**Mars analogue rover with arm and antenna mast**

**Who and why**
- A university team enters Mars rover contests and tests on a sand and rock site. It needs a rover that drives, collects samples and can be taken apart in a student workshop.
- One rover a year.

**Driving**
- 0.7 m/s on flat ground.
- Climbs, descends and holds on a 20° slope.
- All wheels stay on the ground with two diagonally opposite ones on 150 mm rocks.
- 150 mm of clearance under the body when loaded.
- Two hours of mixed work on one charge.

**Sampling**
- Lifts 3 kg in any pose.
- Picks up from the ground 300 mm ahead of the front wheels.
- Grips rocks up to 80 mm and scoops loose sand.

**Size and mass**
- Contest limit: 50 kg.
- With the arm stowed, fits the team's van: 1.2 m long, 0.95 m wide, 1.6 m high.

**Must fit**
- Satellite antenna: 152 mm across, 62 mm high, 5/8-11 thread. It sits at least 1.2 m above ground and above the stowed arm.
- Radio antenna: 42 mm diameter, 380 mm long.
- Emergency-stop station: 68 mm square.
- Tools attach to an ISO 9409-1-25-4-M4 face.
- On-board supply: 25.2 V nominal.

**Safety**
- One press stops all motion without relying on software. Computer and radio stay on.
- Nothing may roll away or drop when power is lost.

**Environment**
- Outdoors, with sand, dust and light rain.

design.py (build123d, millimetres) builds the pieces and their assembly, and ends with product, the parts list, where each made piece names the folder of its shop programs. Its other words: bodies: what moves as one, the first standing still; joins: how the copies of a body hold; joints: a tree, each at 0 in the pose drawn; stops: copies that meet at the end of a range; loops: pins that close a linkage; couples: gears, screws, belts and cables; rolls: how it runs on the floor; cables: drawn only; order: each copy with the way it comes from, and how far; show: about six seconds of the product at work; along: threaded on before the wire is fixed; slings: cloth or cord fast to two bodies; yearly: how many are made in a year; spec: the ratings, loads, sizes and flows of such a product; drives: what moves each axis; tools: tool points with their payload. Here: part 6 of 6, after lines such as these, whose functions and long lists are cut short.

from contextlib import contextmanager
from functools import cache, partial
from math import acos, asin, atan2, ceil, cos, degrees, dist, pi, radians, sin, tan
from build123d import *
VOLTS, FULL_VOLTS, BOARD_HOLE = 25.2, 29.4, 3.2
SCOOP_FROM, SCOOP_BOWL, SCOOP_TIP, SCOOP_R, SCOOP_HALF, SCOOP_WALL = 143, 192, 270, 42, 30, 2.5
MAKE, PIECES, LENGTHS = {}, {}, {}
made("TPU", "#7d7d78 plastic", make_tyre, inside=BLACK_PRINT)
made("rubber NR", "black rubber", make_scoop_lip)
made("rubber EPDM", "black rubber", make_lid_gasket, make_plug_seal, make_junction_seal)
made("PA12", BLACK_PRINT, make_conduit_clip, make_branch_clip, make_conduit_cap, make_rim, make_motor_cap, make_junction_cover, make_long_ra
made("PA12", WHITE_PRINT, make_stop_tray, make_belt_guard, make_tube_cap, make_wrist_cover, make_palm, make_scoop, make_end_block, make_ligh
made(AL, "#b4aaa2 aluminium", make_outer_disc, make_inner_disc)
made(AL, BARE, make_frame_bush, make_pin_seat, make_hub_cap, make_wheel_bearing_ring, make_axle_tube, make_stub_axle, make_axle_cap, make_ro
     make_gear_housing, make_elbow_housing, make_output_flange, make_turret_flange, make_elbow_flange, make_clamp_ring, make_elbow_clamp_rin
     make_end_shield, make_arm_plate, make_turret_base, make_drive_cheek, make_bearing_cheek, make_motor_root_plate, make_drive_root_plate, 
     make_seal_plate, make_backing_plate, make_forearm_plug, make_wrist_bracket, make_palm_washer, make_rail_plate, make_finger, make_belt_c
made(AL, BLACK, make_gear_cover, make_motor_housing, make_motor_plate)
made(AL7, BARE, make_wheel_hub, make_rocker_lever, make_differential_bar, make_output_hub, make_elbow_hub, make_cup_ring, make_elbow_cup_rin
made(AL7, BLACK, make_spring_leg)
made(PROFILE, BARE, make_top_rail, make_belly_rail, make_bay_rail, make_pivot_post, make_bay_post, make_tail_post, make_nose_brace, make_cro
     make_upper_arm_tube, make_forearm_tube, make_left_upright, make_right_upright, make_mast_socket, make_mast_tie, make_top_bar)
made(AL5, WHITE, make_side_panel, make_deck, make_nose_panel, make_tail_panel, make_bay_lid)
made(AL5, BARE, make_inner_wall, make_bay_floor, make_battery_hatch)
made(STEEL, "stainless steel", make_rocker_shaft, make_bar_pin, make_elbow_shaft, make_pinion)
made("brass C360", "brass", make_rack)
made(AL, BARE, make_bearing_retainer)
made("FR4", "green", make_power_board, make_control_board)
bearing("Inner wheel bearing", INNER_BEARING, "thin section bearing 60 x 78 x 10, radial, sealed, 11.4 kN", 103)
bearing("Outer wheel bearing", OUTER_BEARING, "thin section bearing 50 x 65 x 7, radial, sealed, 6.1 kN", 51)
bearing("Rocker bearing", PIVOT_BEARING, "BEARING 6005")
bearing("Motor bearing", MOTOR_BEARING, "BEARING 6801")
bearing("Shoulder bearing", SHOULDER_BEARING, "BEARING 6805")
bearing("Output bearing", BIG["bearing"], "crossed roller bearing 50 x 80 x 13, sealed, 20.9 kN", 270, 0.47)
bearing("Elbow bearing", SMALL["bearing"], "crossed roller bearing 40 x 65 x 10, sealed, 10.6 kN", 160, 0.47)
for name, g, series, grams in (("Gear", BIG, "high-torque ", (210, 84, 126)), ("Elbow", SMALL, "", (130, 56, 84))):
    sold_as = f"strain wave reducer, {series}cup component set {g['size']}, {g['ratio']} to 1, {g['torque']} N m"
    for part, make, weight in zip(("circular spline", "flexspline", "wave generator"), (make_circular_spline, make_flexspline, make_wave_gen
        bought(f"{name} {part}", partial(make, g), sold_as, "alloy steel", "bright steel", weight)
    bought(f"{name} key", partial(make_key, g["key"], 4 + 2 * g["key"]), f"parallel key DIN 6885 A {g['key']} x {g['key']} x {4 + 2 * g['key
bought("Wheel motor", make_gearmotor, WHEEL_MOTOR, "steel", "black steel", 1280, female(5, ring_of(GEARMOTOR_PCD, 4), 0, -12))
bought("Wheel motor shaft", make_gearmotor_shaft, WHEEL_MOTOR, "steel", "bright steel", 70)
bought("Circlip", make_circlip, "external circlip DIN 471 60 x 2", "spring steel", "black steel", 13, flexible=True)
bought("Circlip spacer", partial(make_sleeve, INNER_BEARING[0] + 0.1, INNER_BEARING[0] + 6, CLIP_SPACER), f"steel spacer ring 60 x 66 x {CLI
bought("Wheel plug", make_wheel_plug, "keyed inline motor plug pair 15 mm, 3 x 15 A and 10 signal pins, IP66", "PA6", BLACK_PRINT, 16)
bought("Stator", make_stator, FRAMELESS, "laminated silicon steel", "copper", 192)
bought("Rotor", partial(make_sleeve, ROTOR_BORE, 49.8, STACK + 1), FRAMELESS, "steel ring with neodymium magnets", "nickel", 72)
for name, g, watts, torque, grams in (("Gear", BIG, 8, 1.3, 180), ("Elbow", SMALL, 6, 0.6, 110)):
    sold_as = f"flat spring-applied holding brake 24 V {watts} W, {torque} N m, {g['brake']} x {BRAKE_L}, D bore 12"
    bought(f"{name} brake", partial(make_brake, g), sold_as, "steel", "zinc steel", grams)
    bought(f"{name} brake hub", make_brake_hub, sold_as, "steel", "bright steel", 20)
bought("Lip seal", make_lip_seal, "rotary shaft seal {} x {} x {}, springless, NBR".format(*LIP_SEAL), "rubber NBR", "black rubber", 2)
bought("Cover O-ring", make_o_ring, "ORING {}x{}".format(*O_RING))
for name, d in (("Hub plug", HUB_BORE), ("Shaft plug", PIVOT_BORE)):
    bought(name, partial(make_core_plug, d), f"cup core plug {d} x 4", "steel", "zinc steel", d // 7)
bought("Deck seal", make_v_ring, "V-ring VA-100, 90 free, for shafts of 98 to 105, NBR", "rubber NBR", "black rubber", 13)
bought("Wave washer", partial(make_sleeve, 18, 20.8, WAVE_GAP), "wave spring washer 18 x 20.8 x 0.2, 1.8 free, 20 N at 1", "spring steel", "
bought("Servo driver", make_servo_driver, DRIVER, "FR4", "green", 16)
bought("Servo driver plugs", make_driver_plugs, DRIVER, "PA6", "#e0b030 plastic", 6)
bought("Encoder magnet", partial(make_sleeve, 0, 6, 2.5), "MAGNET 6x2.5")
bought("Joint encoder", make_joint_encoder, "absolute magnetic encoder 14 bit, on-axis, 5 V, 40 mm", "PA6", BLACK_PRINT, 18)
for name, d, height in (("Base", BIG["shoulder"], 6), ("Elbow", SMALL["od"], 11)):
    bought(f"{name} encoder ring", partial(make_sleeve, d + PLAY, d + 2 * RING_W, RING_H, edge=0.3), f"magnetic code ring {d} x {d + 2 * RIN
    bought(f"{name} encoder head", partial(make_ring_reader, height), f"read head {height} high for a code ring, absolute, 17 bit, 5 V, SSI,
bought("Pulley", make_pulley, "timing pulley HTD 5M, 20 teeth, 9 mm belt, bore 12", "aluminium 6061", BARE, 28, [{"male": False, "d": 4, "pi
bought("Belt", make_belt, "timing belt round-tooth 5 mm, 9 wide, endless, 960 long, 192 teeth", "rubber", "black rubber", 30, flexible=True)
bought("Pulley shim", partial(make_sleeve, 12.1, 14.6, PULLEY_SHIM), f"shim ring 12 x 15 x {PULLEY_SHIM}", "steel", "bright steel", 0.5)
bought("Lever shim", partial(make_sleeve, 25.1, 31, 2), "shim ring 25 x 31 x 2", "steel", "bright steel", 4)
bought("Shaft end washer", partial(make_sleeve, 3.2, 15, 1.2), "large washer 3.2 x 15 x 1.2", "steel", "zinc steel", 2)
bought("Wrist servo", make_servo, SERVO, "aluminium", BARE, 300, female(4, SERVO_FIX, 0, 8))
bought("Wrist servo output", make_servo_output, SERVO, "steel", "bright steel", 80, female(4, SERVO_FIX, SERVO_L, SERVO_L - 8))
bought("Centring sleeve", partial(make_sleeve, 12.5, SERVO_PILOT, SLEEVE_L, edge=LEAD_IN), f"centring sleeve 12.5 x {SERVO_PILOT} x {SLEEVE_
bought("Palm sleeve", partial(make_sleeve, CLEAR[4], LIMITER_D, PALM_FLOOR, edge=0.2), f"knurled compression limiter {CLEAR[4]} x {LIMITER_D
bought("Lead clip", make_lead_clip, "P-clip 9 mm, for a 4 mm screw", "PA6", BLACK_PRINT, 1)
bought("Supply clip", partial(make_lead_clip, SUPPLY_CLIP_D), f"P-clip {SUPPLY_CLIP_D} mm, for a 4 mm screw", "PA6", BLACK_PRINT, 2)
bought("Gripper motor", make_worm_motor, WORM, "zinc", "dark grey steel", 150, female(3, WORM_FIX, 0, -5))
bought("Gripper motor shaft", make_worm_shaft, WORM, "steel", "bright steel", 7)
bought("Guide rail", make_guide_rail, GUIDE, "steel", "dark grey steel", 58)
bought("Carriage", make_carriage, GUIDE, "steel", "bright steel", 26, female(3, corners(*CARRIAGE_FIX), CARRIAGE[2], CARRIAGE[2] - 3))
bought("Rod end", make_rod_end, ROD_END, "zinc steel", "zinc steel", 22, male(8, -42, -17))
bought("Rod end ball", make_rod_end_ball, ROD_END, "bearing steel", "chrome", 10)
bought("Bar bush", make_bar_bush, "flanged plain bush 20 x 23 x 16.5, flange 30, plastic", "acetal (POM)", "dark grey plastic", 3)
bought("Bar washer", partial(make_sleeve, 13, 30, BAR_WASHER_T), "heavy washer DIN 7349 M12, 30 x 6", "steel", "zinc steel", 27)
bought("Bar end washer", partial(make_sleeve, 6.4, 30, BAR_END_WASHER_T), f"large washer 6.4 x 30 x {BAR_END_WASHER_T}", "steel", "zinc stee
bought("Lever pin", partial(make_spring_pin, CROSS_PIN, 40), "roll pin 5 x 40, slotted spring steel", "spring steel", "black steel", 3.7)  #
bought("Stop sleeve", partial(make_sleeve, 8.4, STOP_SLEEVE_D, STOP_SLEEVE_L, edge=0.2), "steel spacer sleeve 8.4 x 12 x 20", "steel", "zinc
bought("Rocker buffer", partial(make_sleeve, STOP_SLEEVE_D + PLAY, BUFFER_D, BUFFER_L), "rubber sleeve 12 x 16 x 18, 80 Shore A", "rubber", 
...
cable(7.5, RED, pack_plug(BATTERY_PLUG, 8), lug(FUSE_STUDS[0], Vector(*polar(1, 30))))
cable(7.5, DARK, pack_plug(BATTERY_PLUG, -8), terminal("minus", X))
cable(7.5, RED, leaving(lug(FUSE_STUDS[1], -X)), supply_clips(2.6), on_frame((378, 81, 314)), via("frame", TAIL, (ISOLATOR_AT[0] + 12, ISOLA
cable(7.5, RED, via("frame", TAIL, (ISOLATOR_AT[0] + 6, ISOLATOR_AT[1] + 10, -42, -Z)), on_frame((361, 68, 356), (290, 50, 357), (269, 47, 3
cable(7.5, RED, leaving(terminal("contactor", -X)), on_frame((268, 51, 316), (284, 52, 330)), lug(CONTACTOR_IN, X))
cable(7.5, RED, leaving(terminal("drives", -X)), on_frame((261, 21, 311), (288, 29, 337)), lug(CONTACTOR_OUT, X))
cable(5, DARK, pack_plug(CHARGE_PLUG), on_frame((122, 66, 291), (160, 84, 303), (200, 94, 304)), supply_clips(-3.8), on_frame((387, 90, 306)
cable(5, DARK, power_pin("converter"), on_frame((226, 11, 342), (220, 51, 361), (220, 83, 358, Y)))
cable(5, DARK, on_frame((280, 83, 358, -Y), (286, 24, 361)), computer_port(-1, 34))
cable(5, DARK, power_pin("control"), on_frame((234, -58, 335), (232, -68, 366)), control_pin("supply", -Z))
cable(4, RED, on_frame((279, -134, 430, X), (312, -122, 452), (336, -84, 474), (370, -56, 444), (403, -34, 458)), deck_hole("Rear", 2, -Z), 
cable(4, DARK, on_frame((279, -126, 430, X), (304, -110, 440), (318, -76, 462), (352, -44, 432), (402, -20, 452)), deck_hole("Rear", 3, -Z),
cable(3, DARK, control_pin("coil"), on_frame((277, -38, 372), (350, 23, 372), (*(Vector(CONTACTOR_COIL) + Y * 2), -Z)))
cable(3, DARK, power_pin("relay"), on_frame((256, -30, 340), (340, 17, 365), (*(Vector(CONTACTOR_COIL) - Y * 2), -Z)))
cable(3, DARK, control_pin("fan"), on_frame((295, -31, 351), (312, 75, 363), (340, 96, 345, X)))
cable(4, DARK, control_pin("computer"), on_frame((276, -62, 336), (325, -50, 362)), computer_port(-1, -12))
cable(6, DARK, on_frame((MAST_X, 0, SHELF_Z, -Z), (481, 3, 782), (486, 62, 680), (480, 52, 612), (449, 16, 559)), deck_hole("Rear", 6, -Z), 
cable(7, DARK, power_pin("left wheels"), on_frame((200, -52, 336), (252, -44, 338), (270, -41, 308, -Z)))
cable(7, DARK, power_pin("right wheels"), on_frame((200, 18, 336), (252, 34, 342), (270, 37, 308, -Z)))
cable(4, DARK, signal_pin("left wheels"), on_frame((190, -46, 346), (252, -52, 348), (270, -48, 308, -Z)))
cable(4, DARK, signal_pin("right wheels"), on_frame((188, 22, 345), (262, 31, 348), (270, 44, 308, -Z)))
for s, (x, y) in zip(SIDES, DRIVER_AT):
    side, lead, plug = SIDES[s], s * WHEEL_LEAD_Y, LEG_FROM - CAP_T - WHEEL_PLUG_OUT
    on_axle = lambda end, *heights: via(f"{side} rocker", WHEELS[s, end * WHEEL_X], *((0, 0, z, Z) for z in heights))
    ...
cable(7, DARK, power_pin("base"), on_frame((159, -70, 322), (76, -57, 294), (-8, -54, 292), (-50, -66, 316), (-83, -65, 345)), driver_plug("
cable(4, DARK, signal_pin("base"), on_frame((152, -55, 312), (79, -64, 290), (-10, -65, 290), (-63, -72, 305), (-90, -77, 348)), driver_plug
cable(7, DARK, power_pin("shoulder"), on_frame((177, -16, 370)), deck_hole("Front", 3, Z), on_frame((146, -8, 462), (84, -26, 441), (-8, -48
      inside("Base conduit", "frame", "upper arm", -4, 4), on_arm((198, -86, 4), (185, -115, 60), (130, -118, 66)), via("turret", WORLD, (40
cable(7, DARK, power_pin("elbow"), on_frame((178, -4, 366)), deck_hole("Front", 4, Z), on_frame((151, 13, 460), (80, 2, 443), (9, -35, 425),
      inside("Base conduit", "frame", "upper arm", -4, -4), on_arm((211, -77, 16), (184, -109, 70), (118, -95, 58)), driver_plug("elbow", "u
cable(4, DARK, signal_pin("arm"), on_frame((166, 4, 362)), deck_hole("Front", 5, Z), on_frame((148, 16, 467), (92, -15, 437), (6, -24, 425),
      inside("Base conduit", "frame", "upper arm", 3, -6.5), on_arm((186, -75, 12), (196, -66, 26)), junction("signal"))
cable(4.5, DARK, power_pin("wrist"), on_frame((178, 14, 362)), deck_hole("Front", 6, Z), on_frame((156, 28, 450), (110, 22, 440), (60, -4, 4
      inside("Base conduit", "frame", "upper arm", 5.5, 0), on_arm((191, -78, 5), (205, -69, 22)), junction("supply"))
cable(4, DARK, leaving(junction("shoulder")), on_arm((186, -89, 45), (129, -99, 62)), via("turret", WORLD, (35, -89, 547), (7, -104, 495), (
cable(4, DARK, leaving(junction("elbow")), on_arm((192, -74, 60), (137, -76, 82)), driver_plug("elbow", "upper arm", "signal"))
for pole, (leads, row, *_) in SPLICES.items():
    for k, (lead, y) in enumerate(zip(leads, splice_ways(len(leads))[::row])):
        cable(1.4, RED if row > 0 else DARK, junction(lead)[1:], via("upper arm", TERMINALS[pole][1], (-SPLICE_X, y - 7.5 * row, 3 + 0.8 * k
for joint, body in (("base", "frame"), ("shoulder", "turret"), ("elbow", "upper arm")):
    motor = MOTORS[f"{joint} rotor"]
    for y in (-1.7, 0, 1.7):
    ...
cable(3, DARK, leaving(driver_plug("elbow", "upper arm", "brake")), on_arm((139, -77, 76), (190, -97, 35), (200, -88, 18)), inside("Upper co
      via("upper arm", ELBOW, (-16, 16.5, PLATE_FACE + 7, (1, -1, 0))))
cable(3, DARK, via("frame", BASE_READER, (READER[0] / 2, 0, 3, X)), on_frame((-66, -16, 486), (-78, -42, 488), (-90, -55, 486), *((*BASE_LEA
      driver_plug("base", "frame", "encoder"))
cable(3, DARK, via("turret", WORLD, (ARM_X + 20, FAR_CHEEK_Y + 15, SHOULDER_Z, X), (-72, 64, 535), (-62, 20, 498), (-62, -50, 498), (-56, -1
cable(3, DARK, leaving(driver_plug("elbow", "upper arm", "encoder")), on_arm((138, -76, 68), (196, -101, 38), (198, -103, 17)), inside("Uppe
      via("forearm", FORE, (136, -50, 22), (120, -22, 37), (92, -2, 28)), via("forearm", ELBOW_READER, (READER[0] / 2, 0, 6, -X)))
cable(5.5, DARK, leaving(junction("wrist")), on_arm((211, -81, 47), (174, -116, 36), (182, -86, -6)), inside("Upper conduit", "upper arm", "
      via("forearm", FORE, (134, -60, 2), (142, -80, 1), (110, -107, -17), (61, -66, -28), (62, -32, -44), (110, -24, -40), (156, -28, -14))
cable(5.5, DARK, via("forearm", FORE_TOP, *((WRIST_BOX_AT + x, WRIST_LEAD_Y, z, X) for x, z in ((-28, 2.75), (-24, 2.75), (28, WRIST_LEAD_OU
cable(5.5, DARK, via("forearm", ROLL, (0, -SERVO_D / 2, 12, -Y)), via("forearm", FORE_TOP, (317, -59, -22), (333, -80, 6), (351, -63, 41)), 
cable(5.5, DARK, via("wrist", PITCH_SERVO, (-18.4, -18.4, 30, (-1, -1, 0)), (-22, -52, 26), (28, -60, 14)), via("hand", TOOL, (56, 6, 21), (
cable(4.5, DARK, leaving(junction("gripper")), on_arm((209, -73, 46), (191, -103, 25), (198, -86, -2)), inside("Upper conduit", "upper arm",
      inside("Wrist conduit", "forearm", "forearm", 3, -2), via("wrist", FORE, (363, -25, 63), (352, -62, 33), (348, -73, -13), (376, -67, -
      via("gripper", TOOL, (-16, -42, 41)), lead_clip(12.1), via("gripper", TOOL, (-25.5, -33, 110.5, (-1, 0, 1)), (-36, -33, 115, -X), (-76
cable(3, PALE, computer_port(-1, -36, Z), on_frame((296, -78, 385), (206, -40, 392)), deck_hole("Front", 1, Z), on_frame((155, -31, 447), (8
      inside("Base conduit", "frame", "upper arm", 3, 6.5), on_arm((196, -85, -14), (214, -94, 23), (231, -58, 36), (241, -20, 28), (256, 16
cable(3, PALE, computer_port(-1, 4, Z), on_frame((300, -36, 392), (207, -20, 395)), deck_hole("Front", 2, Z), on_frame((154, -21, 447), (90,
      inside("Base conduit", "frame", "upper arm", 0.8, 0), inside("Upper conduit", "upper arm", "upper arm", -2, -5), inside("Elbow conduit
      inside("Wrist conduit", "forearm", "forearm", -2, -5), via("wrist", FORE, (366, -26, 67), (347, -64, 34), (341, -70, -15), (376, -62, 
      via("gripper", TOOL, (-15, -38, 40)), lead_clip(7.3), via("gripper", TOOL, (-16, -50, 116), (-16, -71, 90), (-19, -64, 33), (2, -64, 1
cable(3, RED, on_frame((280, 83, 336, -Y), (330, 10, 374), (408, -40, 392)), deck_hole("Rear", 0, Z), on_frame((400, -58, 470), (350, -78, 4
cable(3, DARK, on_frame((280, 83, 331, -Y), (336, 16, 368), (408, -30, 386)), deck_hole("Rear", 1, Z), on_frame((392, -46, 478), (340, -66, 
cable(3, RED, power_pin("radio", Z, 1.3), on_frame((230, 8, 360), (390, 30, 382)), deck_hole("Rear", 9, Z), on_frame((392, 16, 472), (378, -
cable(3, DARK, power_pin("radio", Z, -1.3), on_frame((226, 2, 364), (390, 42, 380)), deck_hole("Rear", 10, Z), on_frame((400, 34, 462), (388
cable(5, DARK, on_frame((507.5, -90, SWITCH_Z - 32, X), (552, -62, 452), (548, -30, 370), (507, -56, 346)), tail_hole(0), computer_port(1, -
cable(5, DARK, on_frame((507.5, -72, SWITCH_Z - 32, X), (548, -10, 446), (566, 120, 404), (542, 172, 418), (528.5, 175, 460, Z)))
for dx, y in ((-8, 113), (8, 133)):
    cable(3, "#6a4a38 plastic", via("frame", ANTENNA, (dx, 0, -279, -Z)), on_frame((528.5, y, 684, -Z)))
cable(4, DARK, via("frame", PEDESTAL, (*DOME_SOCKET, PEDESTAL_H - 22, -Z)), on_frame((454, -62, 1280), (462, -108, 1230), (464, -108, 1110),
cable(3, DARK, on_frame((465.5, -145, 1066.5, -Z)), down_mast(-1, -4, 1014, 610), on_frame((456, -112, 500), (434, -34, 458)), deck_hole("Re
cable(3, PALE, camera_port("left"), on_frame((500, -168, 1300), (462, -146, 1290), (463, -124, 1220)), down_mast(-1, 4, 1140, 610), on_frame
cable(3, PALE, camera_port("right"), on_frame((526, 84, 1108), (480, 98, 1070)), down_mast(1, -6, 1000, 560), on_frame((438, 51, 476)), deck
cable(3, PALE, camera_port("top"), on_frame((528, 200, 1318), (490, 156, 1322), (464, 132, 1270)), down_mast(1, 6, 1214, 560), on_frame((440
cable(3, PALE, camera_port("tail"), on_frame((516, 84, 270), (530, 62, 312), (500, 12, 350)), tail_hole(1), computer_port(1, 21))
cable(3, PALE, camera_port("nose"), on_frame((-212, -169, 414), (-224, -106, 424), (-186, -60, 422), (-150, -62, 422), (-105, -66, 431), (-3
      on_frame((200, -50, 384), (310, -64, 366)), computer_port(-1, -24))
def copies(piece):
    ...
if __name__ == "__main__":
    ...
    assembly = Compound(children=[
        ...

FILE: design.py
        *copies("Countersunk screw M4x10"),  # Countersunk screw M4x10
        *copies("Gear brake"),  # Gear brake
        *copies("Gear brake hub"),  # Gear brake hub
        *copies("Gear key"),  # Gear key
        *copies("Seal plate"),  # Seal plate
        *copies("Lip seal"),  # Lip seal
        *copies("Cover O-ring"),  # Cover O-ring
        *copies("Cap screw M3x22"),  # Cap screw M3x22
        *copies("Gear wave generator"),  # Gear wave generator
        *copies("Shaft end washer"),  # Shaft end washer
        *copies("Cap screw M3x8"),  # Cap screw M3x8
        *copies("Cap screw M4x35"),  # Cap screw M4x35
        *copies("Arm plate"),  # Arm plate
        *copies("Plate grommet"),  # Plate grommet
        *copies("Cap screw M4x16"),  # Cap screw M4x16
        *copies("Riser"),  # Riser
        *copies("Riser post"),  # Riser post
        *copies("Countersunk screw M8x85"),  # Countersunk screw M8x85
        *copies("Nose panel"),  # Nose panel
        *copies("Nose grommet"),  # Nose grommet
        *copies("Button screw M5x16"),  # Button screw M5x16
        *copies("Bay floor"),  # Bay floor
        *copies("Power board"),  # Power board
        *copies("Computer"),  # Computer
        *copies("Wheel driver"),  # Wheel driver
        *copies("Contactor"),  # Contactor
        *copies("Main fuse"),  # Main fuse
        *copies("Button screw M4x8"),  # Button screw M4x8
        *copies("Battery hatch"),  # Battery hatch
        *copies("Battery"),  # Battery
        *copies("Button screw M5x10"),  # Button screw M5x10
        *copies("Wheel plug"),  # Wheel plug
        *copies("Turret flange"),  # Turret flange
        *copies("Base encoder ring"),  # Base encoder ring
        *copies("Base encoder head"),  # Base encoder head
        *copies("Turret base"),  # Turret base
        *copies("Dowel 5x32"),  # Dowel 5x32
        *copies("Gear screw M4x35"),  # Gear screw M4x35
        *copies("Upper arm tube"),  # Upper arm tube
        *copies("Tube cap"),  # Tube cap
        *copies("Drive root plate"),  # Drive root plate
        *copies("Dowel 6x16"),  # Dowel 6x16
        *copies("Motor root plate"),  # Motor root plate
        *copies("Cap screw M5x65"),  # Cap screw M5x65
        *copies("Elbow housing"),  # Elbow housing
        *copies("Elbow bearing inner"),  # Elbow bearing inner
        *copies("Elbow bearing outer"),  # Elbow bearing outer
        *copies("Elbow hub"),  # Elbow hub
        *copies("Elbow flexspline"),  # Elbow flexspline
        *copies("Elbow cup ring"),  # Elbow cup ring
        *copies("Gear screw M5x16"),  # Gear screw M5x16
        *copies("Elbow circular spline"),  # Elbow circular spline
        *copies("Elbow cover"),  # Elbow cover
        *copies("Elbow shaft"),  # Elbow shaft
        *copies("Elbow key"),  # Elbow key
        *copies("Elbow wave generator"),  # Elbow wave generator
        *copies("Cap screw M3x30"),  # Cap screw M3x30
        *copies("Pulley shim"),  # Pulley shim
        *copies("Pulley"),  # Pulley
        *copies("Set screw M4x6"),  # Set screw M4x6
        *copies("Gear head plate"),  # Gear head plate
        *copies("Elbow encoder ring"),  # Elbow encoder ring
        *copies("Elbow clamp ring"),  # Elbow clamp ring
        *copies("Button screw M4x30"),  # Button screw M4x30
        *copies("Motor plate"),  # Motor plate
        *copies("Cap screw M4x10"),  # Cap screw M4x10
        *copies("Belt"),  # Belt
        *copies("Brake head plate"),  # Brake head plate
        *copies("Dowel 6x60"),  # Dowel 6x60
        *copies("Cap screw M5x70"),  # Cap screw M5x70
        *copies("Lock nut M5"),  # Lock nut M5
        *copies("Belt cover"),  # Belt cover
        *copies("Elbow brake"),  # Elbow brake
        *copies("Elbow brake hub"),  # Elbow brake hub
        *copies("Cap screw M3x18"),  # Cap screw M3x18
        *copies("Belt guard"),  # Belt guard
        *copies("Lever terminal 5"),  # Lever terminal 5
        *copies("Lever terminal 3"),  # Lever terminal 3
        *copies("Junction seal"),  # Junction seal
        *copies("Junction cover"),  # Junction cover
        *copies("Tapping screw 4.2x25"),  # Tapping screw 4.2x25
        *copies("Camera post"),  # Camera post
        *copies("Camera case"),  # Camera case
        *copies("Camera module"),  # Camera module
        *copies("Countersunk screw M3x10"),  # Countersunk screw M3x10
        *copies("Branch clip"),  # Branch clip
        *copies("Clamp ring"),  # Clamp ring
        *copies("Button screw M4x14"),  # Button screw M4x14
        *copies("Output flange"),  # Output flange
        *copies("Dowel 5x26"),  # Dowel 5x26
        *copies("Shoulder pin"),  # Shoulder pin
        *copies("Drive cheek"),  # Drive cheek
        *copies("Bearing cheek"),  # Bearing cheek
        *copies("Shoulder bearing inner"),  # Shoulder bearing inner
        *copies("Shoulder bearing outer"),  # Shoulder bearing outer
        *copies("Joint encoder"),  # Joint encoder
        *copies("Dowel 5x20"),  # Dowel 5x20
        *copies("Cap screw M6x16"),  # Cap screw M6x16
        *copies("Elbow flange"),  # Elbow flange
        *copies("Dowel 4x16"),  # Dowel 4x16
        *copies("Forearm tube"),  # Forearm tube
        *copies("Elbow encoder head"),  # Elbow encoder head
        *copies("Cap screw M3x6"),  # Cap screw M3x6
        *copies("Backing plate"),  # Backing plate
        *copies("Gear screw M5x22"),  # Gear screw M5x22
        *copies("Forearm plug"),  # Forearm plug
        *copies("Dowel 4x10"),  # Dowel 4x10
        *copies("Wrist servo"),  # Wrist servo
        *copies("Wrist servo output"),  # Wrist servo output
        *copies("Cap screw M4x30"),  # Cap screw M4x30
        *copies("Wrist cover"),  # Wrist cover
        *copies("Tapping screw 4.2x32"),  # Tapping screw 4.2x32
        *copies("Harness plug"),  # Harness plug
        *copies("Tapping screw 4.2x22"),  # Tapping screw 4.2x22
        *copies("Wrist bracket"),  # Wrist bracket
        *copies("Centring sleeve"),  # Centring sleeve
        *copies("Conduit arm"),  # Conduit arm
        *copies("Tapping screw 4.2x19"),  # Tapping screw 4.2x19
        *copies("Palm"),  # Palm
        *copies("Palm sleeve"),  # Palm sleeve
        *copies("Lead clip"),  # Lead clip
        *copies("Palm washer"),  # Palm washer
        *copies("Rail plate"),  # Rail plate
        *copies("Gripper motor"),  # Gripper motor
        *copies("Gripper motor shaft"),  # Gripper motor shaft
        *copies("Countersunk screw M3x8"),  # Countersunk screw M3x8
        *copies("Pinion"),  # Pinion
        *copies("Set screw M4x4"),  # Set screw M4x4
        *copies("Forming screw 3x16"),  # Forming screw 3x16
        *copies("Guide rail"),  # Guide rail
        *copies("Carriage"),  # Carriage
        *copies("Rack"),  # Rack
        *copies("Finger"),  # Finger
        *copies("Scoop"),  # Scoop
        *copies("Scoop lip"),  # Scoop lip
        *copies("Button screw M4x16"),  # Button screw M4x16
        *copies("End block"),  # End block
        *copies("Cap screw M3x12"),  # Cap screw M3x12
        *copies("Mast socket"),  # Mast socket
        *copies("Left upright"),  # Left upright
        *copies("Cap screw M5x35"),  # Cap screw M5x35
        *copies("Right upright"),  # Right upright
        *copies("Light shelf"),  # Light shelf
        *copies("Light foot"),  # Light foot
        *copies("Light pole"),  # Light pole
        *copies("Light base"),  # Light base
        *copies("Red tier"),  # Red tier
        *copies("Amber tier"),  # Amber tier
        *copies("Green tier"),  # Green tier
        *copies("Blue tier"),  # Blue tier
        *copies("Light cap"),  # Light cap
        *copies("Cap screw M4x14"),  # Cap screw M4x14
        *copies("Top bar"),  # Top bar
        *copies("Button screw M5x50"),  # Button screw M5x50
        *copies("Upright cap"),  # Upright cap
        *copies("Pedestal"),  # Pedestal
        *copies("Dome"),  # Dome
        *copies("Dome bolt"),  # Dome bolt
        *copies("Tapping screw 4.2x16"),  # Tapping screw 4.2x16
        *copies("Long rail"),  # Long rail
        *copies("Short rail"),  # Short rail
        *copies("Network switch"),  # Network switch
        *copies("Satellite receiver"),  # Satellite receiver
        *copies("Radio mount"),  # Radio mount
        *copies("Radio"),  # Radio
        *copies("Cap screw M4x55"),  # Cap screw M4x55
        *copies("Antenna block"),  # Antenna block
        *copies("Antenna clamp"),  # Antenna clamp
        *copies("Tapping screw 4.2x50"),  # Tapping screw 4.2x50
        *copies("Antenna"),  # Antenna
        *copies("Strap"),  # Strap
        *copies("Side panel"),  # Side panel
        *copies("Button screw M5x8"),  # Button screw M5x8
        *copies("Stop tray"),  # Stop tray
        *copies("Stop box base"),  # Stop box base
        *copies("Stop box lid"),  # Stop box lid
        *copies("Stop button"),  # Stop button
        *copies("Countersunk screw M4x12"),  # Countersunk screw M4x12
        *copies("Cap screw M4x22"),  # Cap screw M4x22
        *copies("Front cable entry"),  # Front cable entry
        *copies("Rear cable entry"),  # Rear cable entry
        *copies("Lid gasket"),  # Lid gasket
        *copies("Bay lid"),  # Bay lid
        *copies("Base conduit"),  # Base conduit
        *copies("Conduit cap"),  # Conduit cap
        *copies("Forming screw 3x12"),  # Forming screw 3x12
        *copies("Upper conduit"),  # Upper conduit
        *copies("Elbow conduit"),  # Elbow conduit
        *copies("Wrist conduit"),  # Wrist conduit
    ])

product = {
    "name": "Sirius 2 Mars analogue rover",
    "yearly": 1,
    "pieces": {name: PIECES[name] for name in PLACES},
    "bodies": BODIES,
    "joins": JOINS,
    "joints": JOINTS,
    "stops": STOPS,
    "loops": LOOP_PINS,
    "couples": COUPLES,
    "drives": DRIVES,
    "tools": [{"on": "Scoop-1", "at": spot(TOOL, 0, 0, SCOOP_TIP - SCOOP_R), "payload_kg": 3}],
    "rolls": {"along": [-1, 0, 0], "wheels": ROLLING},
    "slings": [[CONDUITS[0], "frame", "upper arm"], [CONDUITS[2], "upper arm", "forearm"]],
    "cables": CABLES,
    "order": GROUPS + STEPS[0],
    "show": [
        {"move": {"roll": 500}, "seconds": 1.5},
        {"move": {"base": 20, "shoulder": 95, "elbow": -25, "wrist pitch": -60, "grip": 280}, "seconds": 2},
        {"move": {"shoulder": 105, "wrist roll": 15, "tool roll": 90, "grip": 0}, "seconds": 1},
        {"move": {"base": -60, "shoulder": 40, "elbow": -20, "wrist roll": -60, "wrist pitch": -10, "tool roll": 0}, "seconds": 1.5},
        {"light": True, "move": {"roll": 0, "base": 0, "shoulder": 0, "elbow": 0, "wrist roll": 0, "wrist pitch": 0}, "seconds": 1.5}],
    "spec": {"grams": 50000, "volts": VOLTS},
}
